**Background**

A specialist dealer sells ready-to-fly camera drones to small film crews, who fly them by radio through video goggles, close to people, furniture and walls. It needs a 2-inch quadcopter with guarded propellers (a "cinewhoop"). Crews fly several packs in a row and repair the craft on location.

**Goals**

- Carry the dealer's DJI O3 video unit and camera, and give a picture free of visible vibration.
- Let the pilot set the camera by hand from level to at least 25 degrees up.
- Hover for at least 4 minutes on one pack.
- Give full thrust of at least twice the flying weight.
- Touch a wall or door frame without the propellers reaching it.
- Survive a 0.5 m fall on to one corner on a hard floor with nothing broken.
- Hold the battery in bumps and turns of 10 g.
- Let the battery be changed without tools, and a guard or propeller with hand tools and no soldering.

**Constraints**

- At most 175 mm wide, 160 mm long and 80 mm high, antennas and battery leads included.
- Under 250 g ready to fly.
- Battery: the dealer's stock 3-cell lithium polymer pack, 11.4 V, 650 mAh, 54 g, 23 x 18 x 70.5 mm, with an XT30 plug and a four-way JST XH balance plug.
- Video unit: 32.5 x 30.5 x 14.5 mm, 28 g, M1.6 threads on a 25.5 mm square. Camera: 20 mm wide, 8 g, M2 threads in its sides, 115 mm lead. Two 5.8 GHz antennas with 70 mm leads.
- Control by a 900 MHz receiver with a T antenna 156 mm from tip to tip.
- Use indoors, and outdoors in dry weather and light wind.
- 400 a year. It is a middle-priced product: cost matters, but not ahead of the picture.
- Processes and suppliers are open.

**Design reasoning**

I start with the weight. The pack, video unit and camera come to 90 g. Motors, propellers, boards and antennas add about 40 g, and I allow 48 to 53 g for the frame and screws, so I design for 183 g. Hover then takes 0.183 x 9.81 / 4 = 0.45 N a rotor, and twice the weight is 0.90 N. I aim for 1.1 N.

**Which side of the plate the propellers go**

One flat main plate carries everything. The motors stand 74 mm apart across the craft and 61 mm along it, which leaves about 10 mm between the front and rear discs. Propellers above the plate would be the usual choice. There they would turn 45 to 50 mm above the floor, beside the battery. A blade tip sweeps a radius of 25.6 mm, so the disc's inner edge comes to 37 - 25.6 = 11.4 mm from the middle, and the side of the pack is at 11.5 mm. The rear pair would hit it.

So the motors hang under the plate and the propellers turn below them. Thrust then pushes each bell up against its lower bearing, where an upright motor would hang on its shaft clip.

The video unit now shares its height with the blades. Set square to the craft, its corners would pass about 1 mm from the discs. Turned to stand on a corner, it leaves 6 mm, and its side corners reach into the gaps between front and rear discs. The flight board above it stands the same way. Four aluminium posts, 24 mm long, hold the bottom plate under both.

**Guards like a roof**

Ducts are the first alternative. Four rings 54 mm across and 12 mm deep give a side gust up to 4 x 54 x 12 = 2,600 mm² to push on, and a dented ring touches its blade. Open bars avoid both. A flat guard at deck height is the second. Its corners would be over 30 mm above the floor and need legs as long. I slope two plates down outward by 30 degrees from beside the battery, which brings their corners to 16.5 mm above the floor, so one short foot at each corner is also the landing gear. A flat wall at the side meets the feet over 11 mm before the discs. At the front the guard leads by 5 mm, at the rear by 4 mm.

Each guard sits on three blocks and is held by three upright M2 screws. Upright screws let the main plate keep round upright holes, but a sloping seat makes their heads slide. Small wedges level the seats, and keys on wedges and blocks fill the spare part of each slot in the guard.

**Materials at 400 a year**

The five plates are routed: the main plate and guards from 2.5 mm glass-epoxy laminate, the camera and bottom plates from 1.5 mm phenolic. Phenolic would save 8 g on the first three, but a 10 g landing on all feet would load a guard's rib to over 60% of what it bears, and the main plate's cross beam carries that load on. Glass-epoxy is about three times as strong. Carbon laminate would be about four times as strong as phenolic, but it conducts, and the video antennas rise through the guards. Glass-epoxy and phenolic both let radio through and insulate next to the boards, and phenolic is cheap. One guard program serves both sides, with the left plate turned over.

The main plate has strength to spare in flight. An arm is 3.7 mm wide and 31 mm long, so full thrust gives 1.1 x 31 / (3.7 x 2.5² / 6) = 9 MPa, of roughly 300 that glass-epoxy bears, even without the brace that closes each arm into a loop.

Blocks, clips, wedges and camera cheeks are PA12, printed from powder. They have slopes, snap fingers and cross holes, and need no tools at this volume. PA12 is too stiff for the feet, which must stretch over the guard's corners and cushion, so they are moulded in TPU. Their tooling is the largest one-off cost.

**Rotors and supply**

I take 1303 motors of 5000 rpm/V with 2 x 2.3 inch three-blade propellers. From handbook coefficients a rotor gives 1 N at 46,000 rpm on 8.2 mN m. For 1.1 N that becomes 48,000 rpm and 9 mN m, against 8 rated and 11 at the current limit below, so full throttle is for bursts. The motor would run at 57,000 rpm unloaded on 11.4 V, which leaves some voltage for its losses.

The flight board is a bought unit with four 35 A speed controllers, far above a motor's 8 A peak. Full throttle draws about 20 A. All four motors speeding up together could take 4 x 8 = 32 A for an instant, slightly over the XT30 port's 30 A peak. So I buy a board with a current limit in each speed controller and set it to 6 A: with up to 2 A for the video unit that makes 4 x 6 + 2 = 26 A, and full throttle's 5 A a motor still passes. There is no fuse, as is usual on such craft: the board warns of a low pack, and pulling the plug breaks the supply.

**Holding the pack and the camera**

The pack lies on a rubber pad. The nose block stops it forward, a wall on the tail block stops it aft after 1.5 mm of travel, and both blocks guide its sides. An endless rubber band, 42 mm long laid flat and 56 mm as fitted, crosses the top and hooks behind slots in both guards by steel toggle pins. I estimate 16 N on the pack; at 10 g it pulls 0.054 x 98 = 5.3 N. A narrow channel joins each slot to the open window, so the band slips out edgewise without tools.

The camera pivots between two cheeks on a plate that floats on three silicone balls. A second screw in a curved slot clamps the tilt, and the ends of the slot stop it at level and 30 degrees. The flight board hangs on four silicone grommets to protect its inertial sensor.

**Leads and assembly**

A small link board at the tail carries the XT30 port, capacitor, buzzer and receiver. Two heavy wires run from it to the flight board in free bows, so they do not bridge the grommets. Motor leads are taped under the arms and end in plugs. The camera lead's spare length lies in two turns on a tongue of the bottom plate, below the propellers.

Motors go on first, then both boards as one wired set, the posts, the camera mount, the pad and the blocks. Guards follow one side at a time, each screw getting its nut before the next wedge goes on. Antennas, video unit, propellers and battery come last. A propeller comes off with two screws. A guard comes off with three, once the battery band is off and the tail antenna is unclipped from its rear foot, and is then threaded off over the video antenna.

**Against the brief**

- O3 video unit and camera: met, each held by its own threads. The receiver and all three antennas are fitted too; their range is to be tested.
- Width: met, 156 of 175 mm over the tail antenna; the feet span about 149 mm.
- Length: met, about 139 of 160 mm with the lead loops and the camera tilted fully up.
- Height: met, 70 of 80 mm to the antenna tips.
- Mass: met at 183 g. Wire and screws may bring it to 202 g, and a larger pack to 219 g, still under 250 g; to be weighed.
- Thrust: 4.4 N against 1.80 N is 2.4 times the weight, 2.2 times at 202 g or 2.05 times at 219 g. Not shown yet: 1.1 N a rotor rests on handbook coefficients, and 2.05 leaves hardly any margin. The speed that the motors reach as the pack's voltage sags has to be worked out and the thrust tested; if it falls short, motors or propellers must change. Above 224 g it would be missed.
- Hover: 0.65 Ah x 0.8 / 7.5 A = 4.2 minutes at 183 g, to be tested. Missed at 202 g: the current could be a sixth higher, which leaves only 3.6 minutes. Frame and screws must shed what the changes below add, and the pack must grow: may it be 850 mAh, about 54 x 850 / 650 = 71 g? At 202 + 17 = 219 g, 7.5 x (219 / 183)^1.5 = 9.8 A gives 0.85 Ah x 0.8 / 9.8 A = 4.2 minutes on paper. The blocks, pad and band would have to be fitted to its size.
- Camera tilt: range met, 0 to 30 degrees against 25. Nothing shows yet that fingers can turn the camera while its screws still hold it in flight; their tightening torque has to be worked out and tried.
- Steady picture: to be tested. First the natural frequency of the camera on its silicone balls has to be worked out: it must lie well below the rotors' 31,000 / 60 = 517 turns a second in hover.
- Wall and door frame: met in level flight, with 4 mm to spare at the rear; missed at a door frame in hard braking. The blades turn 17 mm below the guard's edge, so past atan(4 / 17) = 13 degrees of lean, belly first, the frame's edge can reach them. Against a flat wall the guard's low outer end and then the toes still lead, but by almost nothing near 20 degrees, which is to be tested. The guards are open, so a twig or finger can still reach a blade. A hoop at blade height must go round the open sides of each disc, to meet door frames and hands from the side first. Dented, it would touch its blade as a duct does, so its stiffness and clearance have to be worked out, and it adds weight.
- Battery at 10 g: met on the estimate; the band's pull is to be measured.
- Battery change without tools, guard and propeller with hand tools: met.
- Fall of 0.5 m on one corner: missed. A 10 g landing on all feet, 20 N in all at 202 g, puts 10 N on a guard's two toes, 25 mm outboard of the rib's narrow part. That is 10 x 25 / (3.8 x 2.5² / 6) = 63 MPa if the rib takes it alone. Phenolic would break at roughly 100 MPa, and glass-epoxy does at roughly 300. A corner-first fall loads one toe far harder; I estimate that a phenolic guard would break from 5 to 10 cm. Glass-epoxy is also at least twice as stiff, so it takes at most 3² / 2 = 4.5 times the energy and breaks from 45 cm at best. The main plate's cross beam carries the rib's load and would break next. The widths of rib and beam have to be worked out anew and the fall tested. For now the guard is a cheap spare.
- Dry weather and light wind: to be tested.
- Price: not costed; I need quotes for the plates, the printing and the feet's moulds before release.

The model that follows has no hoops, no new widths of rib and beam and no larger pack yet. I won't release it without the hoops, a rib and beam that pass the fall, and 4 minutes of hover and twice its weight in thrust at the weight it then has.

design.py (build123d, millimetres) builds the pieces and their assembly, and ends with product, the parts list, where each made piece names the folder of its shop programs. Its other words: bodies: what moves as one, the first standing still; joins: how the copies of a body hold; joints: a tree, each at 0 in the pose drawn; holds_by: the pair that keeps a setting, or hand, or load; stops: copies that meet at the end of a range; cables: drawn only; order: each copy with the way it comes from, and how far; show: about six seconds of the product at work; in_place: wound, tied or threaded where it sits; yearly: how many are made in a year; spec: the ratings, loads, sizes and flows of such a product; drives: what moves each axis; tools: tool points with their payload; balances: it walks, flies, swims or balances. Part 1 of 2:

FILE: design.py
"""The nose points to -y; left and right are seen from the front."""
from math import atan2, cos, degrees, radians, sin, tan

from build123d import *


M2, M2_CLEAR, M2_MOUTH, M2_SINK = 2, 2.2, 2.8, 4.5  # hole, its lead-in, ISO 10642 head
NUT_FLATS, NUT_BODY = 4, 1.6
PEG_D, PEG_LENGTH, LEAD_IN = 1.8, 1.1, 0.3  # pegs that clock the fittings in M2 clearance holes
SIDES = (-1, 1)
BELOW = (Align.CENTER, Align.CENTER, Align.MAX)
ABOVE = (Align.CENTER, Align.CENTER, Align.MIN)

# Main plate
DECK, MAIN_T = 34.5, 2.5  # height of its top face, thickness
UNDER = DECK - MAIN_T
MOTOR_X, MOTOR_Y = 37, 30.5  # 96 mm between diagonal motors
MOTOR_PCD, PAD_TURN, PAD_LOBE_R, PAD_CORE_R, PAD_BORE = 9, 9, 2.3, 4.4, 4.5  # standard motor face: 4 x M2 on a 9 mm circle
ARM_ROOT, ARM_W, BRACE_W, BEAM_W, WEB_R = 30.4, 3.7, 2.8, 7.5, 1
RAIL_X, RAIL_W, RAIL_KNEE, FRONT_EDGE = 13, 3, -46, -35
SPINE_W, TAIL_BAR_Y, TAIL_BAR_W, BOSS_R = 23, 49.5, 8, 3.6
DECK_WINDOWS = [(-6.25, 22, 5), (-23.8, 6, 5), (9.25, 14.5, 11), (39.4, 9, 9.5)]  # y, width, length
STACK_SQUARE, SMALL_SQUARE = 25.5, 20  # standard flight board and video unit patterns, standing on a corner
POST_X, POST_Y = 6.5, 22
MID_PEGS, NOSE_PEG, TAIL_PEG = [(22.6, -1.5), (27.3, 0.8)], (11, -27.6), 3.3

# Guards, in their own plane: u runs down the slope from the ridge, v along the craft
RIDGE, SLOPE, GUARD_T, GUARD_MID = DECK + 25, 30, 2.5, -0.5
CORNER_U, CORNER_V, CORNER_R, INNER_CORNER = 83.8, 47.5, 3, (-4.2, 0.8)
RAIL_U, RAIL_OUT, EAR_U, EAR_V = 18.3, 21.5, 6, -26
NOSE_SCREW, MID_SCREW, TAIL_SCREW = (7.6, -31), (ARM_ROOT, -1), (18.7, 50.5)  # upright screws, in plan
SCREW_SLOT, WEDGE_T, WEDGE_W = 4.2, 1.7, 4.4
KEY_H, KEY_PLAY = 1, 0.15  # keys of blocks and wedges in the guards' screw slots
BAND_Y, BAND_W, BAND_T, BAND_U, BAND_SLOT, TOGGLE_D, TOGGLE_LENGTH = 5.7, 8, 1, 22.5, 1.8, 2, 12
# The band is an endless ring, 42 long laid flat and 56 as fitted: 33% of stretch gives 9 N of pull and 16 N on the pack; a pack 2 thinner still gives 24%
BAND_FREE, BAND_BITE = 42, 0.2  # the bite is how far the rubber is squeezed where it bears

# Feet, about the guard's corner
TOP_JAW, LOWER_JAW, FOOT_GRIP = 1.5, 2.2, 0.05  # the soft jaws pinch the guard by the grip on each face
LIP, LIP_PLAY, LIP_LAND, LIP_RAMP, LIP_FROM, LIP_TO = 0.7, 0.05, 0.6, 1.1, 1.2, 6  # along both bars, on both jaws
FOOT_HEAD = [(-0.6, 7.8, 1), (1.4, -0.2, 3), (0, -4.3, 2), (-8, -5.9, 1), (-10.9, -1.1, 0.6), (-5.9, 1.4, 0.5), (-6.7, 6.9, 0.6)]
FOOT_TOP, FOOT_UNDER = GUARD_T / 2 + TOP_JAW, GUARD_T / 2 + LOWER_JAW
LEG = [(FOOT_UNDER, [(-7, -2.3), (-0.8, -2.7), (-0.8, 4.4), (-4.2, 0.6)]), (10.5, [(-4, -1.4), (-0.1, -2.3), (0, 1.8), (-2.2, 0.8)]),
       (19.2, [(-0.9, -1.9), (1, -2.5), (0.9, -0.5), (-0.4, -0.8)])]  # depth, section
LEG_R, FLUTE = 0.6, [(4.5, (-3.6, -3.7), 1.8), (10.5, (-2.2, -2.8), 1.4), (16, (-0.9, -3), 0.8)]  # down the leg's end face: depth, centre, radius

# Motor, size 1303, measured down from its mounting face
BASE_T, TUBE_D, TUBE_END, SHAFT_D, SHAFT_TOP, SHAFT_END = 2.6, 5.2, 7.4, 1.5, 0.7, 13.8
BEARING_D, BEARING_W, RACE_D, TOP_BEARING = 4, 2, 2.6, 0.3  # 1.5 x 4 x 2
STATOR_D, STATOR_H, STATOR_TOP, TEETH, TOOTH_W, YOKE_D = 13, 3, 4.2, 9, 1.3, 6.8
BELL_D, BELL_RIM, BELL_SKIRT, BELL_ROOF, BELL_CAP, PROP_SEAT = 16.2, 3.8, 7.8, 8.3, 9.3, 10.3
RING_OD, RING_ID, MAGNET_ID, MAGNETS, MAGNET_H = 15.6, 14.8, 13.3, 12, 3.5
WASHER_T, CLIP_T, GROOVE_D, LEAD_EXIT, LEAD_D, LEAD_DROP, TAPE_Y = 0.25, 0.3, 1.2, 9, 0.9, 0.7, 18.3
TAPE_W, TAPE_T = 6, 0.25

# Propeller, 2 x 2.3 inch: stations along a blade (radius, chord, angle, thickness, drop of the chord's middle, sweep)
PROP_HUB_D, PROP_HUB_H, PROP_SCREWS, BLADES = 9, 4, 5, 3
BLADE = [(3.6, 4.4, 42, 1.3, 2, 0), (7, 7.2, 44, 1, 2.2, 0.4), (11, 8.8, 40, 0.8, 2.4, 0.8), (15, 8.6, 32, 0.7, 2.7, 0.9),
         (19, 7.6, 26, 0.6, 2.9, 0.8), (22.5, 6.4, 22, 0.5, 3.1, 0.8), (24.6, 5.3, 20, 0.4, 3.2, 0.9), (25.4, 3.6, 20, 0.4, 3.3, 1.4)]
# name: side, end, spin seen from above, where a blade points, which diagonal has the screws
ROTORS = {"front left": (-1, -1, -1, 10, 45), "front right": (1, -1, 1, 27, 135), "rear right": (1, 1, -1, 3, 135), "rear left": (-1, 1, 1, 183, 135)}

# Camera and its damped mount
BALL_H, BALL_D, NECK_D, FLANGE_D, FLANGE_T, CRADLE_T = 3, 6, 3.2, 5.4, 0.8, 1.5
CRADLE_TOP = DECK + BALL_H + CRADLE_T
FRONT_DAMPER, REAR_DAMPER_Y = (17.3, -51.7), -30.5
CAMERA_W, CAMERA_H, CAMERA_BACK, CAMERA_SEAM, CAMERA_FACE, CAMERA_DROP = 20, 19.5, 7.3, 2, 8.1, 3  # from the pivot; 20 mm standard width
LENS_RING_D, LENS_D, PETAL = 19.8, 13.4, 2.3
PIVOT_Y, PIVOT_Z, LOCK_ARM, TILT, TILT_MAX = -48.7, CRADLE_TOP + 4.4, 5, 10, 30
CHEEK_T, CHEEK_WALL, CHEEK_OUT, CHEEK_TOP = 4.2, 2, 16.8, CRADLE_TOP + 7.3
CHEEK_SCREW, CHEEK_PEG = (13.4, -38.8), (12.5, -52)

# Stack under the main plate
POST_D, POST_LENGTH, POST_THREAD, POST_PILOT, TAP_DRILL, BOTTOM_T = 4, 24, 6, 7.5, 1.6, 1.5
FLOOR = UNDER - POST_LENGTH
VIDEO_L, VIDEO_W, VIDEO_H = 32.5, 30.5, 14.5  # DJI O3 air unit
FC_SIZE, FC_T, FC_GAP, GROMMET_D, GROMMET_NECK, GROMMET_H = 33, 1.6, 2.1, 4.5, 3, 4.5
FC_UNDER = UNDER - FC_GAP - FC_T
PHASES, MOTOR_PITCH, MOTOR_SOCKET, SIDE_SOCKET = 3, 2, 5.4, 3.2  # along each edge of the board, from its middle: toward the side corner, and away from it
POWER_D, POWER_ALONG, POWER_BOW = 2.2, 3.5, 16
CAMERA_LEAD, COIL_Y, COIL_R, TONGUE_W = 1.8, -32.5, 5.8, 14  # two turns take up the spare length of the camera's 115 mm lead

# Link board, about the middle of its body; a tongue carries the port clear of the tail, where two fingers reach the plug
LINK_Y, LINK_W, LINK_L, LINK_T, LINK_R, LINK_TONGUE, SPACER_LENGTH = 39, 25, 27, 1.2, 1.5, (14.6, 18.2), 5.5
LINK_TOP = UNDER - SPACER_LENGTH
LINK_SCREW, WIRE_PAD, WIRE_HOLE, CAP_Y, SOCKET_Y, PORT_Y, RECEIVER_Y = (9.7, 10.5), (9, 2), 2.1, 0.4, -10.1, 6.4, -1.5
XT30_PITCH, XT30_PIN, XT30_TABS, XT30_TAB_Y, XT30_TAB, XT30_MOUTH, XT30_W, XT30_H = 5, 1.9, 11, 10, 1, 13.1, 9.9, 5  # XT30 standard
XT30_GRIP, XH_W, XH_L, XH_H, XH_PITCH = 8, 12.3, 7.5, 4, 2.5  # JST XH standard
CAP_D, CAP_H, RECEIVER, BUZZER, BUZZER_AT, BUZZER_PITCH = 6.3, 7.7, 10, 5, (-8.6, -10), 3
SEAT_Y, SEAT_XS, PIN_HOLE = -5.6, (-3, -1, 1, 3), 0.8  # the receiver's four pins, in the open on the top face; from the right, a nano receiver's standard row: ground, 5 V, TX, RX
AERIAL_SOCKET, AERIAL_LOOP, AERIAL_DROP = 3, 4.6, 2.6  # one turn takes up the tail antenna's 40 mm lead
SH_H, SH_DEPTH, SH_NOSE, SH_BACK, SH_GRIP, SH_WIRE, LINK_WAYS, VIDEO_WAYS = 2.9, 4.2, 3, 2, 0.03, 0.8, 5, 6  # JST SH standard, 1 mm pitch

# Battery and antennas
BATTERY_W, BATTERY_H, BATTERY_R, BATTERY_FRONT, CELL_LENGTH, BATTERY_LENGTH = 23, 18, 2.5, -26, 65, 70.5
PAD_W, PAD_L, PAD_T, PAD_Y, KEY_HOLE = 22, 64, 1.5, 7.5, 2.5  # keeps the battery off the screws
BATTERY_TOP = DECK + PAD_T + BATTERY_H
STOP_Y, STOP_T, STOP_H, STOP_GUIDE, TAIL_POST_W = 46, 2, 8, 4.5, 6  # the wall behind the pack
DOCK_FLOOR, DOCK_PLAY, FINGER_ROOT, FINGER_TIP, FINGER_BARB = 1.4, 0.2, 2.4, 0.9, 0.35  # holds the balance plug: 12 N in, 20 N out
WHIP_FOOT, WHIP_OUT, WHIP_BACK, STEM_D, STEM, SLEEVE, WHIP = (22.6, -0.3, DECK + 5), 26, 16, 1.8, 10, 12, 8  # they lean back past the rib screws
COAX_D, COAX_SLIT, GLUE_GAP = 1.1, 1.4, 0.15
DIPOLE_Y, DIPOLE_Z, DIPOLE_DROOP, DIPOLE_D, DIPOLE_ARM, DIPOLE_CAP = 55.5, UNDER - 7.9, 3, 1.2, 78, 9.3
CLIP_X, CLIP_FLANGE, EYE_X, EYE_D, EYE_W, EYE_MOUTH, EYE_ARM = 14.8, 3.4, 66.8, 3.6, 2, 0.6, 4.6


def polar(radius, angle):
    return radius * cos(radians(angle)), radius * sin(radians(angle))


def guard_top(x):
    return RIDGE - x * tan(radians(SLOPE))


def guard_under(x):
    return guard_top(x) - GUARD_T / cos(radians(SLOPE))


def on_slope(u, w):
    """x and z of a point that lies u down the right guard and w above its top face."""
    c, s = polar(1, SLOPE)
    return u * c + w * s, RIDGE - u * s + w * c


def both(x, y):
    return [(side * x, y) for side in SIDES]


def diamond(square):
    return [polar(square * cos(radians(45)), angle) for angle in (0, 90, 180, 270)]


def rounded(corners):
    """A flat shape through corners (x, y, radius)."""
    with BuildSketch() as shape:
        with BuildLine():
            FilletPolyline([c[:2] for c in corners], radius=[c[2] for c in corners], close=True)
        make_face()
    return shape.sketch


def mirrored(half):
    return half + [(-x, y, r) for x, y, r in reversed(half)]


def bar(a, b, width):
    a, b = Vector(a), Vector(b)
    with BuildSketch() as shape:
        SlotCenterPoint((a + b) / 2, b, width)
    return shape.sketch


def turned(profile):
    """A round piece from its half section (r, z)."""
    with BuildPart() as piece:
        with BuildSketch(Plane.XZ):
            Polygon(*profile, align=None)
        revolve(axis=Axis.Z)
    return piece.part


def ring(outer, inner, top, height):
    return turned([(inner / 2, top - height), (outer / 2, top - height), (outer / 2, top), (inner / 2, top)])


def peg():
    r = PEG_D / 2
    return turned([(0, -PEG_LENGTH), (r - LEAD_IN, -PEG_LENGTH), (r, LEAD_IN - PEG_LENGTH), (r, 0), (0, 0)])


def slot_key():
    """Fills the corner of a guard's slot that the upright screw leaves free. Its origin is on the screw, in the right guard's top face."""
    with BuildPart() as key:
        with BuildSketch(Plane(Rot(0, SLOPE, 0))):
            with Locations((GUARD_T / 2 * tan(radians(SLOPE)), 0)):
                SlotOverall(SCREW_SLOT - 2 * KEY_PLAY, M2_CLEAR - 2 * KEY_PLAY)
            with Locations((LEAD_IN, 0)):
                Rectangle(SCREW_SLOT, SCREW_SLOT, align=(Align.MAX, Align.CENTER), mode=Mode.SUBTRACT)
        extrude(amount=-KEY_H)
    return key.part


def key_place(side, x, along=0):
    """Where a block's key stands under a guard, for the screw that is x from the middle; measured from the deck."""
    return Pos(along, 0, guard_under(x) - DECK) * facing(side) * Rot(0, 180, 0)


def facing(side):
    return Rot(0, 0, 90 - 90 * side)


def other_hand(piece):
    with BuildPart() as twin:
        add(piece)
        mirror(about=Plane.YZ, mode=Mode.REPLACE)
    return twin.part


def guard_place(side):
    """The middle plane of a guard."""
    return Pos(0, 0, RIDGE) * Rot(0, side * SLOPE, 0) * Pos(0, 0, -GUARD_T / 2)


def foot_place(side, end):
    return guard_place(side) * Pos(side * CORNER_U, GUARD_MID + end * CORNER_V)


def motor_place(side, end):
    """A motor's mounting face; its leads leave along +y, toward the arm."""
    return Pos(side * MOTOR_X, end * MOTOR_Y, UNDER) * Rot(0, 0, 90 + end * (90 - side * PAD_TURN))


def whip_place(side):
    return Pos(side * WHIP_FOOT[0], *WHIP_FOOT[1:]) * Rot(-WHIP_BACK, side * WHIP_OUT, 0)


def dipole_plane(x):
    """Square to the right arm of the tail antenna, x from the middle; its own x points aft."""
    return Plane((x, DIPOLE_Y, DIPOLE_Z - x * tan(radians(DIPOLE_DROOP))), x_dir=(0, 1, 0), z_dir=(1, 0, -tan(radians(DIPOLE_DROOP))))


POSTS = both(POST_X, -POST_Y) + both(POST_X, POST_Y)
DAMPERS = both(*FRONT_DAMPER) + [(0, REAR_DAMPER_Y)]
LINK_SCREWS = both(LINK_SCREW[0], LINK_Y + LINK_SCREW[1])
SUNK_SCREWS = POSTS + diamond(STACK_SQUARE) + LINK_SCREWS
GUARD_HOLES = both(*NOSE_SCREW) + both(*MID_SCREW) + both(*TAIL_SCREW)
MOTOR_HOLES = [polar(MOTOR_PCD / 2, 45 + 90 * k) for k in range(4)]


# Routed plates

def make_main_plate():
    tail_x, tail_y = TAIL_SCREW
    with BuildPart() as plate:
        with BuildSketch() as outline:
            for end, tip in ((-1, FRONT_DAMPER), (1, TAIL_SCREW)):
                motor = Pos(0, 0, -UNDER) * motor_place(1, end)
                with Locations(motor):
                    Circle(PAD_CORE_R)
                    with Locations(*MOTOR_HOLES):
                        Circle(PAD_LOBE_R)
                add(bar((ARM_ROOT, 0), motor.position, ARM_W))
                add(bar((MOTOR_X + 1.6, end * (MOTOR_Y + 3)), (tip[0] + 1.6, tip[1] + end * 1.2), BRACE_W))
                with Locations(tip):
                    Circle(BOSS_R)
            add(bar((RAIL_X, 0), (RAIL_X, RAIL_KNEE), RAIL_W))
            add(bar((RAIL_X, RAIL_KNEE), FRONT_DAMPER, RAIL_W))
            add(bar((0, 0), (ARM_ROOT - 0.5, 0), BEAM_W))
            add(bar((0, TAIL_BAR_Y), (tail_x - TAIL_PEG - 1, TAIL_BAR_Y), TAIL_BAR_W))
            add(bar((tail_x - TAIL_PEG, tail_y), TAIL_SCREW, TAIL_POST_W))
            Rectangle(RAIL_X, -FRONT_EDGE, align=(Align.MIN, Align.MAX))
            Rectangle(SPINE_W / 2, tail_y, align=Align.MIN)
            mirror(about=Plane.YZ)
            offset(amount=WEB_R)
            offset(amount=-WEB_R)
            for y, width, length in DECK_WINDOWS:
                with Locations((0, y)):
                    RectangleRounded(width, length, 1.5, mode=Mode.SUBTRACT)
        extrude(amount=-MAIN_T)
        with Locations(*(Pos(0, 0, -UNDER) * motor_place(side, end) for side in SIDES for end in SIDES)):
            Hole(PAD_BORE / 2)
            with Locations(*MOTOR_HOLES):
                Hole(M2_CLEAR / 2)
        with Locations(*(p for at in (NOSE_PEG, *MID_PEGS, (tail_x - TAIL_PEG, tail_y)) for p in both(*at))):
            Hole(M2_CLEAR / 2)
        with Locations(*GUARD_HOLES):
            CounterSinkHole(M2_CLEAR / 2, M2_MOUTH / 2, counter_sink_angle=90)
        with Locations(*SUNK_SCREWS):
            CounterSinkHole(M2_CLEAR / 2, M2_SINK / 2, counter_sink_angle=90)
        with Locations(*DAMPERS):
            Hole(NECK_D / 2)
    return plate.part


def make_guard():
    """One plate for both sides: the left one is turned over."""
    front, rear = GUARD_MID - CORNER_V, GUARD_MID + CORNER_V
    inner_u, inner_v = CORNER_U + INNER_CORNER[0], INNER_CORNER[1]
    slot_in, slot_out = BAND_U - BAND_SLOT / 2, BAND_U + BAND_SLOT / 2
    outline = [(EAR_U, EAR_V, 1.5), (EAR_U, -33, 2), (11, -38.5, 2), (11, -51, 2), (28.5, -61, 2), (59.5, -61, 2), (CORNER_U, front, CORNER_R),
               (76.8, -18.5, 10), (76.8, 17.5, 10), (CORNER_U, rear, CORNER_R), (59.5, 60, 2), (26.3, 60, 2), (RAIL_U, 51.5, 2), (RAIL_U, EAR_V, 1)]
    front_window = [(RAIL_OUT, -7.6, 1.2), (RAIL_OUT, -26.8, 1), (17.3, -29.7, 1), (17.3, -48.5, 4), (32.3, -57.6, 3), (59, -57.6, 2),
                    (inner_u, front + inner_v, 1.5), (70.8, -2.6, 5), (42.5, -2.6, 10)]
    rear_window = [(RAIL_OUT, 45, 1.5), (RAIL_OUT, 18, 3), (25.6, 12.5, 2), (25.6, 9.2, 0.5), (slot_out, 9.2, 0.5), (slot_out, 11, 0.8), (slot_in, 11, 0.8),
                   (slot_in, 1, 0.8), (slot_out, 1, 0.8), (slot_out, 7.4, 0.5), (25.8, 7.4, 1), (28, 5.3, 3), (43, 1.2, 10), (70.3, 1.2, 3),
                   (inner_u, rear - inner_v, 1.5), (59, 56.5, 2), (33, 56.5, 3)]
    antenna_window = [(26.2, -5.3, 1.2), (32.3, -3.8, 1.2), (32.3, 1.6, 1.2), (26.2, 3.2, 1.2)]
    with BuildPart() as guard:
        with BuildSketch():
            add(rounded(outline))
            for window in (front_window, rear_window, antenna_window):
                add(rounded(window), mode=Mode.SUBTRACT)
            # Slots, because the screws stand upright in the sloping plate
            with Locations(*(((x + GUARD_T / 2 * sin(radians(SLOPE))) / cos(radians(SLOPE)), y) for x, y in (NOSE_SCREW, MID_SCREW, TAIL_SCREW))):
                SlotOverall(SCREW_SLOT, M2_CLEAR, mode=Mode.SUBTRACT)
        extrude(amount=GUARD_T / 2, both=True)
    return guard.part


def make_camera_plate():
    x, y = FRONT_DAMPER
    inside = CAMERA_W / 2 + 0.3
    half = [(3.8, REAR_DAMPER_Y + 3.8, 3.5), (3.8, -34.6, 1.5), (CHEEK_OUT, -34.6, 3), (CHEEK_OUT, y + 5.5, 2), (x + BOSS_R, y + 2, 3),
            (x + BOSS_R, y - BOSS_R, 3.4), (inside, y - BOSS_R, 1), (inside, -37.8, 1.5)]
    with BuildPart() as plate:
        extrude(rounded(mirrored(half)), -CRADLE_T, dir=(0, 0, 1))
        with Locations(*DAMPERS):
            Hole(NECK_D / 2)
        with Locations(*both(*CHEEK_SCREW), *both(*CHEEK_PEG)):
            Hole(M2_CLEAR / 2)
    return plate.part


def make_bottom_plate():
    """Its tongue carries the coil of the camera's lead below the propellers."""
    ear_x, ear_y, tongue = POST_X + 3.5, POST_Y + 3, TONGUE_W / 2
    half = [(ear_x, ear_y, 3), (ear_x, 15.5, 3), (23.5, 2, 2), (23.5, -2, 2), (ear_x, -15.5, 3), (ear_x, -ear_y, 2), (tongue, -ear_y - 3, 2),
            (tongue, COIL_Y - TAPE_W / 2 - 1, 1)]
    with BuildPart() as plate:
        with BuildSketch():
            add(rounded(mirrored(half)))
            RectangleRounded(16, 16, 3, rotation=45, mode=Mode.SUBTRACT)  # cooling window
        extrude(amount=-BOTTOM_T)
        with Locations(*POSTS, *diamond(SMALL_SQUARE)):
            Hole(M2_CLEAR / 2)
        with Locations(*diamond(STACK_SQUARE)):
            Hole(1.8 / 2)  # clears the video unit's M1.6 screws
    return plate.part


# Printed fittings and moulded feet

def make_nose_block():
    """Bridge that carries both guards' ears and stops the battery; its origin is on the deck, between its screws."""
    x, y = NOSE_SCREW
    back, crown = BATTERY_FRONT - y, on_slope(EAR_U, -GUARD_T)[0]
    top, arch, wing = guard_under(crown) - DECK, 13, BATTERY_W / 2 + 0.5
    with BuildPart() as block:
        with BuildSketch():
            with Locations((0, back)):
                Rectangle(2 * x, 5.7, align=(Align.CENTER, Align.MAX))
                Rectangle(2 * wing, 1.4, align=(Align.CENTER, Align.MAX))
            for side in SIDES:
                add(bar((side * x, 0), (side * x, back - 2.6), 5.2))
        extrude(amount=top)
        with Locations(*((side * (wing + 0.7), back - 1.4, 0) for side in SIDES)):
            Box(1.4, 7, 9, align=(Align.CENTER, Align.MIN, Align.MIN))  # battery guides
        with Locations((0, back, 0)):
            Box(2 * (wing + 1.4), 3.2, 2, align=(Align.CENTER, Align.MAX, Align.MIN))
        with Locations((0, 0, arch)):
            Box(2 * x, 3, 1.2, align=ABOVE)  # ledge
        with BuildSketch(Plane.XZ):
            RectangleRounded(10, 2 * arch, 2)  # arch over the rear damper
            for side in SIDES:
                Polygon((side * crown, top), (side * 16, guard_under(16) - DECK), (side * 16, top), align=None)
        extrude(amount=12, both=True, mode=Mode.SUBTRACT)
        with Locations((0, back, BALL_H + CRADLE_T + 1)):
            Box(2 * x, 1, arch - BALL_H - CRADLE_T, align=(Align.CENTER, Align.MAX, Align.MIN))  # closes the arch toward the battery
        with Locations((0, 1.7, top)):
            Box(2 * crown + 1, 1.8, 3.6, mode=Mode.SUBTRACT)  # cross groove
        with Locations(*(key_place(side, x, side * x) for side in SIDES)):
            add(slot_key())
        with Locations(*both(x, 0)):
            Hole(M2_CLEAR / 2)
        with Locations(*both(NOSE_PEG[0], NOSE_PEG[1] - y)):
            add(peg())
    return block.part


def make_right_support():
    """Under the guard's rib; holds a video antenna. Its origin is on the deck, on its screw."""
    x, y = MID_SCREW
    inner, outer = 20.4, 33
    seat = Pos(-x, -y, -DECK) * whip_place(1)
    with BuildPart() as support:
        with BuildSketch(Plane.XZ.offset(-0.6)):
            Polygon((inner - x, 0), (outer - x, 0), (outer - x, guard_under(outer) - DECK), (inner - x, guard_under(inner) - DECK), align=None)
        extrude(amount=3.3, both=True)
        fillet(support.edges().filter_by(Axis.Z), 1.2)
        with Locations(seat):
            Cylinder(STEM_D / 2 + GLUE_GAP, 8, align=ABOVE, mode=Mode.SUBTRACT)
        # The lead is laid in from behind, with its plug on
        foot, head, half = seat.position, (seat * Pos(0, 0, 6)).position, COAX_SLIT / 2
        way = [(foot.X - 0.5, 0), (foot.X - 0.5, foot.Z - 1), (head.X, head.Z)]
        with BuildSketch(Plane.XZ.offset(-foot.Y)):
            Polygon(*((u + half, z) for u, z in way), *((u - half, z) for u, z in reversed(way)), align=None)
        extrude(amount=-6, mode=Mode.SUBTRACT)
        with Locations((foot.X - 0.5, foot.Y, 1)):
            Box(COAX_SLIT, 2.4, foot.Z - 1.3, align=ABOVE, mode=Mode.SUBTRACT)
        with Locations(key_place(1, x)):
            add(slot_key())
        Hole(M2_CLEAR / 2)
        with Locations(*((peg_x - x, peg_y - y) for peg_x, peg_y in MID_PEGS)):
            add(peg())
    return support.part


def make_left_support():
    return other_hand(make_right_support())


def make_tail_block():
    """Both tail posts, and between them the wall that stops the battery and carries the balance plug. Its origin is on the deck, between its screws."""
    x, y = TAIL_SCREW
    inner, outer, wall = x - TAIL_PEG - 1.1, x + 3, STOP_Y - y
    back, finger = wall + STOP_T, XH_W / 2 + DOCK_PLAY
    catch, barb = back + XH_L + 0.1, XH_W / 2 - FINGER_BARB
    with BuildPart() as block:
        with BuildSketch(Plane.XZ):
            Polygon((inner, 0), (outer, 0), (outer, guard_under(outer) - DECK), (inner, guard_under(inner) - DECK), align=None)
        extrude(amount=TAIL_POST_W / 2, both=True)
        fillet(block.edges().filter_by(Axis.Z), 2)
        with BuildSketch():
            guide = BATTERY_W / 2 + 0.5
            Polygon((0, wall), (guide, wall), (guide, wall - STOP_GUIDE), (guide + 1.4, wall - STOP_GUIDE), (guide + 1.4, wall), (x - 2, back), (x - 2, 0),
                    (inner - 1, 0), (inner - 2, back), (0, back), align=None)
        extrude(amount=STOP_H)
        # The balance plug lies between a floor and a roof; two fingers spring in behind it
        with Locations((0, back, 0)):
            Box(finger - 0.8, 4.5, DOCK_FLOOR, align=Align.MIN)
        with Locations((0, back, DOCK_FLOOR + XH_H + DOCK_PLAY)):
            Box(finger - 0.8, 4.5, 1.2, align=Align.MIN)
        with BuildSketch(Plane.XY.offset(DOCK_FLOOR)):
            Polygon((finger, back), (finger + FINGER_ROOT, back), (finger + FINGER_TIP, catch + 1.8), (finger, catch + 1.8), (barb, catch + 0.6), (barb, catch + 0.3),
                    (finger, catch - 0.3), align=None)
        extrude(amount=XH_H)
        with Locations(key_place(1, x, x)):
            add(slot_key())
        with Locations((x, 0)):
            Hole(M2_CLEAR / 2)
        with Locations((x - TAIL_PEG, 0)):
            add(peg())
        mirror(about=Plane.YZ)
    return block.part


def eye_gap(slit):
    """Seat for the tail antenna's wire, with a narrow mouth, a lead-in, and a slit behind that lets the lips spring."""
    half = EYE_MOUTH / 2
    with BuildSketch() as gap:
        Circle(DIPOLE_D / 2)
        Polygon((-slit, -half), (0.8, -half), (EYE_D, -1.9), (EYE_D, 1.9), (0.8, half), (-slit, half), align=None)
    return gap.sketch


def make_right_clip():
    """Hangs under the tail block, and holds the tail antenna and the nut of its screw. Its origin is under the main plate, on its screw."""
    x, y = TAIL_SCREW
    eye = Plane(Pos(-x, -y, -UNDER) * dipole_plane(CLIP_X).location)
    with BuildPart() as clip:
        with BuildSketch():
            with Locations((-1, 0)):
                RectangleRounded(8.4, TAIL_POST_W, 1)
        extrude(amount=-CLIP_FLANGE - NUT_BODY)
        with BuildSketch(Plane.XY.offset(-CLIP_FLANGE)):
            RegularPolygon(NUT_FLATS / 2 - 0.02, 6, major_radius=False)
        extrude(amount=-NUT_BODY, mode=Mode.SUBTRACT)
        with BuildSketch(Plane.YZ.offset(CLIP_X - x)):
            with Locations((eye.origin.Y, eye.origin.Z)):
                Circle(EYE_D / 2)
                Rectangle(EYE_ARM + 2, 2.4, align=(Align.MAX, Align.CENTER))
            with Locations((eye.origin.Y - EYE_ARM, 0)):
                Rectangle(2, -eye.origin.Z, align=Align.MAX)
        extrude(amount=EYE_W / 2, both=True)
        extrude(eye * eye_gap(EYE_ARM), EYE_W, both=True, mode=Mode.SUBTRACT)
        CounterSinkHole(M2_CLEAR / 2, M2_MOUTH / 2, counter_sink_angle=90)
        with Locations(Location((-TAIL_PEG, 0, 0), (180, 0, 0))):
            add(peg())
    return clip.part


def make_left_clip():
    return other_hand(make_right_clip())


def make_wedge():
    """Gives an upright screw a level seat on the sloping guard; its key keeps it from sliding and turning."""
    fall, thin, thick = tan(radians(SLOPE)), -1.9, 2.4
    with BuildPart() as wedge:
        with BuildSketch(Plane.XZ):
            Polygon((thin, -thin * fall), (thick, -thick * fall), (thick, WEDGE_T), (thin, WEDGE_T), align=None)
        extrude(amount=WEDGE_W / 2, both=True)
        fillet(wedge.edges().filter_by(Axis.Z), 0.8)
        add(slot_key())
        with Locations((0, 0, WEDGE_T)):
            CounterSinkHole(M2_CLEAR / 2, M2_MOUTH / 2, 4 * WEDGE_T, 90)
    return wedge.part


def make_front_right_foot():
    """A soft boot, stretched over the guard's corner: its wall lies along both bars, and lips on both jaws drop behind them. The leg stands square to the guard."""
    jaw = GUARD_T / 2 - FOOT_GRIP
    outer_edges, inner_edges = (103.3, 208.1), (101.4, 206.7)  # directions of the side bar and the end bar
    corner = Vector(INNER_CORNER)
    with BuildPart() as foot:
        with BuildSketch(Plane.XY.offset(-FOOT_UNDER)):
            add(rounded(FOOT_HEAD))
        extrude(amount=FOOT_UNDER + FOOT_TOP)
        fillet(foot.edges().group_by(Axis.Z)[-1], 0.45)
        for depth, section in LEG:
            with BuildSketch(Plane.XY.offset(-depth)):
                add(rounded([(x, y, LEG_R) for x, y in section]))
        loft(ruled=True)
        for depth, centre, radius in FLUTE:
            with BuildSketch(Plane.XY.offset(-depth)):
                with Locations(centre):
                    Circle(radius)
        loft(ruled=True, mode=Mode.SUBTRACT)
        split(bisect_by=Plane(foot_place(1, -1).inverse()), keep=Keep.TOP)  # the toe stands flat on the floor
        with BuildSketch():
            add(rounded([(0, 0, CORNER_R), (*polar(16, outer_edges[0]), 1), (-16, 8, 1), (*polar(16, outer_edges[1]), 1)]))
        extrude(amount=jaw, both=True, mode=Mode.SUBTRACT)
        for along, turn in zip(inner_edges, (90, -90)):
            with BuildSketch(Plane(corner + polar((LIP_FROM + LIP_TO) / 2, along), x_dir=polar(1, along + turn), y_dir=(0, 0, 1))):
                Polygon((LIP_PLAY, jaw), (LIP_PLAY, jaw - LIP), (LIP_LAND, jaw - LIP), (LIP_RAMP, jaw), align=None)
                mirror(about=Plane.XZ)
            extrude(amount=(LIP_TO - LIP_FROM) / 2, both=True)
        with Locations((-7.1, 2.9, 0)):
            Cylinder(1.8, FOOT_TOP, align=ABOVE, mode=Mode.SUBTRACT)  # notch for a fingernail
    return foot.part


def make_front_left_foot():
    return other_hand(make_front_right_foot())


def make_rear_right_foot():
    """Its eye holds the tail antenna, whose wire crosses the upright slot at a slant."""
    eye = (foot_place(1, 1).inverse() * dipole_plane(EYE_X).location).position
    with BuildPart() as foot:
        add(make_front_right_foot())
        mirror(about=Plane.XZ, mode=Mode.REPLACE)
        with BuildSketch(Plane(eye, x_dir=(0, 1, 0), z_dir=(1, 0, 0))):
            add(rounded([(-3.4, -2.2, 0), (EYE_D / 2, -2.2, 1.2), (EYE_D / 2, 2.2, 1.2), (-1.6, 2.2, 1), (-3.4, 0.6, 0)]))
            SlotOverall(2.6, DIPOLE_D, rotation=90, mode=Mode.SUBTRACT)
            Polygon((0, -0.4), (1.2, -0.4), (EYE_D, -1.9), (EYE_D, 1.9), (1.2, 0.4), (0, 0.4), align=None, mode=Mode.SUBTRACT)
        extrude(amount=EYE_W / 2, both=True)
    return foot.part


def make_rear_left_foot():
    return other_hand(make_rear_right_foot())


def make_right_cheek():
    """Its origin is on the camera plate, in the camera's side face, under the pivot."""
    x, top, pivot = CAMERA_W / 2, CHEEK_TOP - CRADLE_TOP, PIVOT_Z - CRADLE_TOP
    out, back = CHEEK_OUT - x, CHEEK_SCREW[1] - PIVOT_Y + 3.3
    with BuildPart() as cheek:
        with BuildSketch(Plane.YZ):
            add(rounded([(-6, 0, 0), (back, 0, 0), (back, 4.6, 1), (8, top, 1), (-2.2, top, 1.5), (-6, 1.6, 0.8)]))
        extrude(amount=out)
        with BuildSketch():
            Polygon((CHEEK_T, -7), (out + 1, -7), (out + 1, 2), (CHEEK_T, -0.8), align=None)  # room for the damper
        extrude(amount=top, mode=Mode.SUBTRACT)
        # The pivot, and the arc in which the second screw sets the tilt and stops it
        for start, width in ((0, M2_CLEAR), (CHEEK_WALL, 4)):
            with BuildSketch(Plane.YZ.offset(start)):
                with Locations((0, pivot)):
                    Circle(width / 2)
                with BuildLine(mode=Mode.PRIVATE) as travel:
                    CenterArc((0, pivot), LOCK_ARM, -1, 2 - TILT_MAX)
                SlotArc(travel.wire(), width)
                if start:
                    Polygon((0, pivot + 1.5), (0, pivot - 1.5), (LOCK_ARM, -1), (LOCK_ARM, pivot + 1.5), align=None)
            extrude(amount=out, mode=Mode.SUBTRACT)
        with Locations((CHEEK_SCREW[0] - x, CHEEK_SCREW[1] - PIVOT_Y)):
            Cylinder(3 / 2, 3.6, align=ABOVE, mode=Mode.SUBTRACT)  # for the insert
        with Locations((CHEEK_PEG[0] - x, CHEEK_PEG[1] - PIVOT_Y)):
            add(peg())
    return cheek.part


def make_left_cheek():
    return other_hand(make_right_cheek())


# Turned pieces, the battery pad and the link board

def make_post():
    with BuildPart() as post:
        Cylinder(POST_D / 2, POST_LENGTH, align=ABOVE)
        chamfer(post.edges().filter_by(GeomType.CIRCLE), LEAD_IN)
        with Locations(Location((0, 0, POST_LENGTH)), Location((0, 0, 0), (180, 0, 0))):
            CounterSinkHole(M2 / 2, M2_CLEAR / 2, POST_THREAD, 90)
            Hole(TAP_DRILL / 2, POST_PILOT)
    return post.part


def make_spacer():
    with BuildPart() as spacer:
        Cylinder(POST_D / 2, SPACER_LENGTH, align=ABOVE)
        chamfer(spacer.edges().filter_by(GeomType.CIRCLE), LEAD_IN)
        Hole(M2_CLEAR / 2)
    return spacer.part


def make_battery_pad():
    with BuildPart() as pad:
        with BuildSketch():
            RectangleRounded(PAD_W, PAD_L, 1.5)
        extrude(amount=PAD_T)
        with Locations(*((x, y - PAD_Y) for x, y in SUNK_SCREWS if abs(x) < PAD_W / 2 and abs(y - PAD_Y) < PAD_L / 2)):
            Hole(KEY_HOLE / 2)  # a key reaches each screw
    return pad.part


def make_link_board():
    x, y, tongue, tip = LINK_W / 2, LINK_L / 2, LINK_TONGUE[0] / 2, LINK_TONGUE[1]
    with BuildPart() as board:
        with BuildSketch():
            add(rounded(mirrored([(u, v, LINK_R) for u, v in ((x, -y), (x, y), (tongue, y), (tongue, tip))])))
        extrude(amount=LINK_T)
        for places, d in ((both(*LINK_SCREW), M2_CLEAR), (both(*WIRE_PAD), WIRE_HOLE), (both(XT30_PITCH / 2, PORT_Y), XT30_PIN),
                          (both(XT30_TABS / 2, PORT_Y + XT30_TAB_Y), XT30_TAB), ([(x, SEAT_Y) for x in SEAT_XS], PIN_HOLE),
                          ([(BUZZER_AT[0], BUZZER_AT[1] + end * BUZZER_PITCH / 2) for end in SIDES], PIN_HOLE)):
            with Locations(*places):
                Hole(d / 2)
    return board.part


# The bought motor, part by part

def make_motor_base():
    with BuildPart() as base:
        with BuildSketch():
            Circle(3.8)
            for hole in MOTOR_HOLES:
                add(bar((0, 0), hole, 3.4))
        extrude(amount=-BASE_T)
        Cylinder(TUBE_D / 2, TUBE_END, align=BELOW)
        Box(3.2, LEAD_EXIT, 2 * LEAD_DROP, align=(Align.CENTER, Align.MIN, Align.MAX))  # sleeve over the three leads
        Hole(3.2 / 2)
        Hole(BEARING_D / 2, TOP_BEARING + BEARING_W)
        with Locations((0, 0, -TUBE_END)):
            Cylinder(BEARING_D / 2, BEARING_W, align=ABOVE, mode=Mode.SUBTRACT)
        with Locations(*MOTOR_HOLES):
            Hole(M2 / 2)
    return base.part


def make_stator():
    with BuildPart() as stator:
        with BuildSketch(Plane.XY.offset(-STATOR_TOP)):
            Circle(STATOR_D / 2)
            Circle(STATOR_D / 2 - 0.6, mode=Mode.SUBTRACT)
            with PolarLocations(STATOR_D / 2, TEETH, 180 / TEETH):
                Rectangle(2, 0.9, mode=Mode.SUBTRACT)
            with PolarLocations(4.6, TEETH):
                Rectangle(3, TOOTH_W)
            Circle(YOKE_D / 2)
            Circle(TUBE_D / 2, mode=Mode.SUBTRACT)
        extrude(amount=-STATOR_H)
    return stator.part


def make_winding():
    with BuildPart() as winding:
        with BuildSketch(*(Plane((*polar(3.7, a), -STATOR_TOP - STATOR_H / 2), x_dir=polar(1, a + 90), z_dir=polar(1, a)) for a in range(0, 360, 360 // TEETH))):
            RectangleRounded(2.5, STATOR_H + 1.8, 1.1)
            Rectangle(TOOTH_W, STATOR_H, mode=Mode.SUBTRACT)
        extrude(amount=2)
        add(ring(8, 6.6, 0.6 - STATOR_TOP, 0.5))  # jumpers between the coils
    return winding.part


def make_outer_race():
    return ring(BEARING_D, RACE_D + 0.1, 0, BEARING_W)


def make_inner_race():
    return ring(RACE_D, SHAFT_D, 0, BEARING_W)


def make_shaft():
    r, groove, low = SHAFT_D / 2, GROOVE_D / 2, WASHER_T - TOP_BEARING
    return turned([(0, -SHAFT_END), (r - 0.2, -SHAFT_END), (r, 0.3 - SHAFT_END), (r, low), (groove, low), (groove, low + CLIP_T), (r, low + CLIP_T), (r, SHAFT_TOP), (0, SHAFT_TOP)])


def make_shaft_washer():
    return ring(RACE_D, SHAFT_D, WASHER_T - TOP_BEARING, WASHER_T)


def make_shaft_clip():
    with BuildPart() as clip:
        add(ring(3, GROOVE_D, WASHER_T - TOP_BEARING + CLIP_T, CLIP_T))
        Box(2, 0.9, 2, align=(Align.MIN, Align.CENTER, Align.CENTER), mode=Mode.SUBTRACT)
    return clip.part


def make_bell():
    r, seat, bore = BELL_D / 2, RING_OD / 2, SHAFT_D / 2
    with BuildPart() as bell:
        add(turned([(bore, -PROP_SEAT), (4.2, -PROP_SEAT), (4.2, -BELL_CAP), (r - 1.6, -BELL_CAP), (r, -BELL_SKIRT), (r, -BELL_RIM), (seat, -BELL_RIM),
                    (seat, -BELL_RIM - MAGNET_H), (RING_ID / 2, -BELL_RIM - MAGNET_H), (r - 1.6, -BELL_ROOF), (RACE_D / 2, -BELL_ROOF), (RACE_D / 2, -TUBE_END), (bore, -TUBE_END)]))
        with BuildSketch(Plane.XY.offset(-BELL_SKIRT)):
            with PolarLocations(5.5, 6):
                SlotOverall(4, 2, rotation=90)  # cooling windows
        extrude(amount=-3, mode=Mode.SUBTRACT)
        with Locations(*both(PROP_SCREWS / 2, 0)):
            Hole(M2 / 2)
    return bell.part


def make_flux_ring():
    return ring(RING_OD, RING_ID, -BELL_RIM, MAGNET_H)


def make_magnet():
    with BuildPart() as magnet:
        with BuildSketch(Plane.XZ):
            with Locations((MAGNET_ID / 2, -BELL_RIM)):
                Rectangle((RING_ID - MAGNET_ID) / 2, MAGNET_H, align=(Align.MIN, Align.MAX))
        revolve(axis=Axis.Z, revolution_arc=360 / MAGNETS - 4)
    return magnet.part


# Other bought units

def make_ccw_propeller():
    """Blows downward when it turns anticlockwise, seen from above. Its origin is on the bell's seat."""
    with BuildPart() as blade:
        for radius, chord, angle, thick, drop, sweep in BLADE:
            with BuildSketch(Plane((radius, -sweep, -drop), x_dir=(0, *polar(1, angle)), z_dir=(1, 0, 0))):
                with BuildLine():
                    nose, tail = (chord / 2, 0), (-chord / 2, 0)
                    ThreePointArc(nose, (0, 0.04 * chord + thick / 2), (tail[0], 0.15))
                    Line((tail[0], 0.15), tail)
                    ThreePointArc(tail, (0, 0.04 * chord - thick / 2), (nose[0], -0.2))
                    Line((nose[0], -0.2), nose)
                make_face()
        loft()
    with BuildPart() as propeller:
        Cylinder(PROP_HUB_D / 2, PROP_HUB_H, align=BELOW)
        with PolarLocations(0, BLADES):
            add(blade.part)
        Hole(SHAFT_D / 2)
        with Locations(*both(PROP_SCREWS / 2, 0)):
            Hole(M2_CLEAR / 2)
    return propeller.part


def make_cw_propeller():
    with BuildPart() as propeller:
        add(make_ccw_propeller())
        mirror(about=Plane.XZ, mode=Mode.REPLACE)
    return propeller.part


LENS_AXIS = Plane((0, 0, -CAMERA_DROP), x_dir=(1, 0, 0), z_dir=(0, -1, 0))


def make_camera():
    """Level, with its origin on the pivot."""
    r, tip = LENS_RING_D / 2, CAMERA_FACE + PETAL
    with BuildPart() as front:
        with Locations(LENS_AXIS.location):
            add(turned([(0, CAMERA_SEAM), (r, CAMERA_SEAM), (r, CAMERA_FACE - 0.6), (r - 0.7, tip), (8.4, tip), (8, CAMERA_FACE - 1.2),
                        (7.4, CAMERA_FACE - 1.2), (7.3, CAMERA_FACE - 0.4), (LENS_D / 2, CAMERA_FACE - 0.4), (LENS_D / 2, CAMERA_FACE - 1.2), (0, CAMERA_FACE - 1.2)]))  # hood, and the bezel round the lens
        for side in SIDES:  # what is left above and below the lens are the hood's two petals
            flank = [(3.7, -tip - 0.2, 0), (6, -CAMERA_FACE, 2), (r + 1, 0.3 - CAMERA_FACE, 0), (r + 1, -tip - 0.2, 0)]
            extrude(rounded([(side * x, y, radius) for x, y, radius in flank]), 2 * CAMERA_H, both=True, mode=Mode.SUBTRACT)
    with BuildPart() as camera:
        with BuildSketch(LENS_AXIS.offset(-CAMERA_BACK)):
            RectangleRounded(CAMERA_W, CAMERA_H, 3)
        extrude(amount=CAMERA_BACK + CAMERA_SEAM - 0.2)
        with BuildSketch(LENS_AXIS.offset(-CAMERA_BACK - 2.4)):
            RectangleRounded(14, CAMERA_H - 3, 2.5)  # rear cover, and the floor of the seam
        extrude(amount=CAMERA_BACK + CAMERA_SEAM + 2.4)
        for depth, radius, less in ((0, 3.5, 0), (1.3, 4.5, 0), (4.2, 9, 0.6)):
            with BuildSketch(LENS_AXIS.offset(CAMERA_SEAM + depth)):
                RectangleRounded(CAMERA_H - less, CAMERA_H - less, radius)
        loft(ruled=True)
        add(front.part)
        with BuildSketch(Plane.XY.offset(CAMERA_H / 2 - CAMERA_DROP)):
            with Locations((0, -CAMERA_SEAM)):
                add(rounded([(-2.6, 0, 0), (2.6, 0, 0), (2.6, 2.8, 2), (-2.6, 2.8, 2)]))  # recess that marks the top
        extrude(amount=-0.2, mode=Mode.SUBTRACT)
        for side in SIDES:
            with Locations(*(Location((side * CAMERA_W / 2, y, 0), (0, side * 90, 0)) for y in (0, LOCK_ARM))):
                Hole(M2 / 2, 3)
    return camera.part


def make_lens():
    with BuildPart() as lens:
        with BuildSketch(Plane.XY.offset(-CAMERA_DROP)):
            seat = 1.2 - CAMERA_FACE
            with BuildLine():
                Polyline((0, seat - 2.4), (0, seat), (LENS_D / 2, seat), (LENS_D / 2, seat - 0.7))
                TangentArc((0, seat - 2.4), (LENS_D / 2, seat - 0.7), tangent=(1, 0))
            make_face()
        revolve(axis=Axis(LENS_AXIS.origin, LENS_AXIS.z_dir))
    return lens.part


def make_damper():
    """Its origin is on the deck."""
    bore, neck, flange, top = M2_CLEAR / 2, NECK_D / 2, FLANGE_D / 2, BALL_H + CRADLE_T
    with BuildPart() as damper:
        add(turned([(bore, -MAIN_T - FLANGE_T), (flange, -MAIN_T - FLANGE_T), (flange, -MAIN_T), (neck, -MAIN_T), (neck, top), (flange, top), (flange, top + FLANGE_T), (bore, top + FLANGE_T)]))
        with BuildSketch(Plane.XZ):
            with BuildLine():
                Polyline((BALL_D / 2 - 0.8, BALL_H), (neck, BALL_H), (neck, 0), (BALL_D / 2 - 0.8, 0))
                ThreePointArc((BALL_D / 2 - 0.8, 0), (BALL_D / 2, BALL_H / 2), (BALL_D / 2 - 0.8, BALL_H))
            make_face()
        revolve(axis=Axis.Z)
    return damper.part


def make_grommet():
    bore, neck, r = M2 / 2, GROMMET_NECK / 2, GROMMET_D / 2
    return turned([(bore, -GROMMET_H), (r, -GROMMET_H), (r, -FC_GAP - FC_T), (neck, -FC_GAP - FC_T), (neck, -FC_GAP), (r, -FC_GAP), (r, 0), (bore, 0)])


def plug_nose(row, grip=0):
    """Section of a plug whose row of contacts is so wide; its two ribs let it in one way only."""
    with BuildSketch() as section:
        Rectangle(row + 0.4 + grip, 1.7 + grip)
        with Locations((0, 0.4)):
            Rectangle(row + 1.2, 0.5)
    return section.sketch


def make_signal_socket(row=LINK_WAYS):
    """Its origin is in its mouth, which opens along z."""
    with BuildPart() as socket:
        Box(row + 2, SH_H, SH_DEPTH, align=BELOW)
        extrude(plug_nose(row), -SH_NOSE, mode=Mode.SUBTRACT)
    return socket.part


def make_signal_plug(ways, pitch=1, wire=SH_WIRE):
    with BuildPart() as plug:
        Box(ways * pitch + 1.2, SH_H - 0.3, SH_BACK, align=ABOVE)
        extrude(plug_nose(ways * pitch, SH_GRIP), -SH_NOSE)
        with GridLocations(pitch, 1, ways, 1):
            Hole(wire / 2)
    return plug.part


def mouth(angle, out, along, z):
    """A socket's mouth that faces the direction angle, so far out from the middle and along that side."""
    return Plane(Vector(polar(out, angle)) + polar(along, angle + 90) + (0, 0, z), x_dir=polar(1, angle + 90), z_dir=polar(1, angle)).location


FC_LINK_MOUTH, FC_VIDEO_MOUTH = mouth(90, 5.5, 0, -SH_H / 2), mouth(315, 12.5, -SIDE_SOCKET, -SH_H / 2)
FC_MOTOR_MOUTHS = [mouth(degrees(atan2(end, side)), FC_SIZE / 2 - SH_BACK, -side * end * MOTOR_SOCKET, -SH_H / 2) for side, end, *_ in ROTORS.values()]
FC_POWER_PADS = [mouth(90 - side * 45, FC_SIZE / 2, side * POWER_ALONG, -1.3) for side in SIDES]
UNIT_MOUTH = mouth(315, VIDEO_L / 2 - SH_BACK, 9.5, VIDEO_H - 2.4) * Rot(0, 0, 180)  # the other way up than the flight board's socket

def make_flight_board():
    """Flight controller and four speed controllers, standing on a corner; its origin is on its underside."""
    with BuildPart() as board:
        with BuildSketch():
            RectangleRounded(FC_SIZE, FC_SIZE, 3.5, rotation=45)
        extrude(amount=FC_T)
        with Locations(*diamond(STACK_SQUARE)):
            Hole(GROMMET_NECK / 2)
        with Locations((0, 0, FC_T)):
            with PolarLocations(9.7, 4, 45):
                with GridLocations(3.4, 3.4, 2, 3):
                    Box(3, 3, 0.9, align=ABOVE)  # 24 power transistors
            with PolarLocations(3.6, 4, 45):
                Box(3, 3, 0.8, align=ABOVE)  # the speed controllers' processors
        with Locations(Location((0, -4.5, 0), (0, 0, 45))):
            Box(7, 7, 1, align=BELOW)  # flight processor
        with Locations((-7, 0), (7, 0)):
            Box(3, 3, 1, align=BELOW)  # inertial sensor; 5 V and 9 V converter
        for places, row in (([FC_LINK_MOUTH], LINK_WAYS), ([FC_VIDEO_MOUTH], VIDEO_WAYS), (FC_MOTOR_MOUTHS, PHASES * MOTOR_PITCH)):
            with Locations(*places):
                add(make_signal_socket(row))
        with Locations(*FC_POWER_PADS):
            Box(2.4, 2.6, 3, align=BELOW)  # soldered supply leads
        usb = mouth(225, FC_SIZE / 2, SIDE_SOCKET, -1.55)
        with BuildSketch(usb):
            SlotOverall(8.9, 3.2)  # USB-C, for an angled plug
        extrude(amount=-6.5)
        with BuildSketch(usb):
            SlotOverall(8.3, 2.5)
        extrude(amount=-5.5, mode=Mode.SUBTRACT)
    return board.part


def make_video_unit():
    """Standing on a corner; its origin is on its underside."""
    with BuildPart() as unit:
        with BuildSketch():
            RectangleRounded(VIDEO_W, VIDEO_L, 1.6, rotation=45)
        extrude(amount=VIDEO_H)
        chamfer(unit.edges().group_by(Axis.Z)[0] + unit.edges().group_by(Axis.Z)[-1], 0.6)
        with Locations((0, 6, VIDEO_H)):
            Box(10, 5, 1.4, align=ABOVE)  # cover over the two U.FL sockets
        with BuildSketch(mouth(45, VIDEO_W / 2, 0, VIDEO_H / 2), mouth(135, VIDEO_L / 2, 0, VIDEO_H / 2)):
            with GridLocations(2.6, 5, 8, 2):
                SlotOverall(4, 1, rotation=55)  # vents
        extrude(amount=-1, mode=Mode.SUBTRACT)
        with Locations(UNIT_MOUTH):
            Box(VIDEO_WAYS + 2, SH_H, SH_BACK, align=ABOVE, mode=Mode.SUBTRACT)  # sunk socket for the harness
        extrude(UNIT_MOUTH * plug_nose(VIDEO_WAYS), -SH_NOSE, mode=Mode.SUBTRACT)
        with BuildSketch(mouth(225, VIDEO_W / 2, 0, 5)):
            SlotOverall(8.4, 2.6)  # USB-C
            with Locations((0, 4.5)):
                Rectangle(11.5, 1.2)  # card slot
        extrude(amount=-6, mode=Mode.SUBTRACT)
        with Locations(*diamond(STACK_SQUARE)):
            Cylinder(1.6 / 2, 3.5, align=ABOVE, mode=Mode.SUBTRACT)
    return unit.part


PORT_MOUTH = Plane((0, XT30_MOUTH, XT30_H / 2), x_dir=(1, 0, 0), z_dir=(0, -1, 0))


def xt30_section(width, height):
    """XT30 standard: square at plus and round at minus, so that it goes in one way only."""
    x, y = width / 2, height / 2
    return rounded([(-x, -y, 0.3), (x, -y, y - 0.3), (x, y, y - 0.3), (-x, y, 0.3)])


def make_port():
    """Its origin is on the link board, between its pins."""
    with BuildPart() as port:
        with BuildSketch(PORT_MOUTH):
            Rectangle(XT30_W, XT30_H)
        extrude(amount=9)
        extrude(PORT_MOUTH * xt30_section(8.5, 3.7), 5.5, dir=PORT_MOUTH.z_dir, mode=Mode.SUBTRACT)
        with BuildSketch(PORT_MOUTH.offset(1)):
            with Locations(*both(XT30_PITCH / 2, 0)):
                Circle(0.85)
        extrude(amount=XT30_MOUTH - 1)
        with Locations(*((side * XT30_PITCH / 2, 0, -LINK_T - 0.5) for side in SIDES)):
            Cylinder(XT30_PIN / 2 - 0.05, LINK_T + 4.2, align=ABOVE)
        with Locations((0, XT30_TAB_Y, 0)):
            Box(XT30_TABS + 1, 2, 0.6, align=ABOVE)
            with Locations(*both(XT30_TABS / 2, 0)):
                Cylinder(XT30_TAB / 2 - 0.05, LINK_T, align=BELOW)
    return port.part


def make_plug():
    """Drawn about the port's origin."""
    with BuildPart() as plug:
        extrude(PORT_MOUTH * xt30_section(XT30_W, XT30_H), -XT30_GRIP, dir=PORT_MOUTH.z_dir)
        extrude(PORT_MOUTH * xt30_section(8.5, 3.7), 5.5, dir=PORT_MOUTH.z_dir)
        with BuildSketch(PORT_MOUTH):
            with Locations(*both(XT30_PITCH / 2, 0)):
                Circle(0.85)
        extrude(amount=5.5, mode=Mode.SUBTRACT)
    return plug.part


def make_capacitor():
    with BuildPart() as capacitor:
        Cylinder(CAP_D / 2, CAP_H, align=ABOVE)
        fillet(capacitor.edges().sort_by(Axis.Z)[-1], 0.4)
        Box(CAP_D + 0.3, CAP_D + 0.3, 1.2, align=ABOVE)
    return capacitor.part


def make_receiver():
    with BuildPart() as receiver:
        Box(RECEIVER, RECEIVER, 1, align=BELOW)
        with Locations((-2.2, -0.8), (2.2, -0.8)):
            Box(4, 4, 2, align=BELOW)  # radio and processor
        with Locations((0, AERIAL_SOCKET)):
            Cylinder(1, 2.8, align=BELOW)  # U.FL socket with its plug
        with Locations(*((x, SEAT_Y - RECEIVER_Y) for x in SEAT_XS)):
            Cylinder(PIN_HOLE / 2 - 0.1, LINK_T, align=ABOVE)
    return receiver.part


def make_buzzer():
    with BuildPart() as buzzer:
        Box(BUZZER, BUZZER, 2.5, align=BELOW)
        chamfer(buzzer.edges().filter_by(Axis.Z), 0.6)
        with Locations((0, 0, -2.5)):
            Cylinder(0.5, 0.8, align=ABOVE, mode=Mode.SUBTRACT)  # sound hole
        with GridLocations(1, BUZZER_PITCH, 1, 2):
            Cylinder(PIN_HOLE / 2 - 0.1, LINK_T, align=ABOVE)
    return buzzer.part


def make_battery():
    """Three pouch cells in shrink wrap; its origin is at the bottom of its front face."""
    along = Plane((0, 0, BATTERY_H / 2), x_dir=(1, 0, 0), z_dir=(0, 1, 0))
    with BuildPart() as battery:
        with BuildSketch(along):
            RectangleRounded(BATTERY_W, BATTERY_H, BATTERY_R)
        extrude(amount=CELL_LENGTH)
        fillet(battery.edges().group_by(Axis.Y)[0], 1.2)
        with BuildSketch(along):
            with GridLocations(BATTERY_W + 1, BATTERY_H / 3, 2, 2):
                Circle(0.8)  # the wrap sinks in between the cells
        extrude(amount=CELL_LENGTH, mode=Mode.SUBTRACT)
        for depth, less, lift in ((CELL_LENGTH, 0.6, 0), (BATTERY_LENGTH, 2.5, 1)):  # the wrap over the tabs
            with BuildSketch(along.offset(depth)):
                with Locations((0, -lift)):
                    RectangleRounded(BATTERY_W - less, BATTERY_H - less - lift / 2, BATTERY_R)
        loft()
    return battery.part


def make_balance_plug():
    """Its origin is at the bottom of its rear face."""
    with BuildPart() as plug:
        Box(XH_W, XH_L, XH_H, align=(Align.CENTER, Align.MAX, Align.MIN))
        with Locations((0, -XH_L, XH_H / 2)):
            with GridLocations(XH_PITCH, 1, 4, 1):
                Box(1, 6, 1, mode=Mode.SUBTRACT)
    return plug.part


def by_band(u, w):
    """x and z of a point by the right guard, from the battery's top."""
    x, z = on_slope(u, w)
    return x, z - BATTERY_TOP


TOGGLE = by_band(BAND_U, TOGGLE_D / 2)


def make_band():
    """As fitted: both plies run over the battery, under each rail and up through its slot, and turn round a toggle pin. Its origin is on the battery's top."""
    mid = BAND_T / 2
    under = BAND_BITE - GUARD_T - mid
    half = [(BATTERY_W / 2 - 0.3, mid - BAND_BITE), by_band(RAIL_U - 1.2, under), by_band(BAND_U - BAND_SLOT / 2 + mid, under), TOGGLE]
    with BuildPart() as band:
        with BuildSketch(Plane.XZ):
            with BuildLine():
                FilletPolyline([(-x, z) for x, z in reversed(half)] + half, radius=[0.9, 1.2, 2.8, 2.8, 1.2, 0.9])
                offset(amount=mid)
            make_face()
            with Locations(*both(*TOGGLE)):
                Circle(TOGGLE_D / 2 + mid)
                Circle(TOGGLE_D / 2 + 0.02, mode=Mode.SUBTRACT)
        extrude(amount=BAND_W / 2, both=True)
    return band.part


def make_toggle():
    with BuildPart() as toggle:
        Cylinder(TOGGLE_D / 2, TOGGLE_LENGTH, align=ABOVE)
        chamfer(toggle.edges().filter_by(GeomType.CIRCLE), 0.2)
    return toggle.part


def make_video_antenna():
    step, end = STEM + SLEEVE, STEM + SLEEVE + WHIP
    return turned([(0, 0), (STEM_D / 2, 0), (STEM_D / 2, STEM - 1.5), (2.4, STEM), (2.4, step - 1.2), (1.6, step + 0.3), (1.6, end), (1.1, end), (1.1, end - 2), (0, end - 2)])


def make_antenna_core():
    end = STEM + SLEEVE + WHIP
    return turned([(0, end - 2), (0.4, end - 2), (0.4, end + 5), (0, end + 5)])


def make_tail_antenna():
    cap, r = DIPOLE_ARM - DIPOLE_CAP, DIPOLE_D / 2
    with BuildPart() as antenna:
        with Locations((Pos(0, -DIPOLE_Y, -DIPOLE_Z) * dipole_plane(0).location)):
            add(turned([(0, 3), (r, 3), (r, cap), (1.6, cap + 0.4), (1.6, DIPOLE_ARM - 1.2), (1.3, DIPOLE_ARM - 0.4), (0.6, DIPOLE_ARM), (0, DIPOLE_ARM)]))
        with Locations((0, 0, -0.4)):
            Box(10, 3.6, 2.4)  # moulded feed point
        mirror(about=Plane.YZ)
    return antenna.part
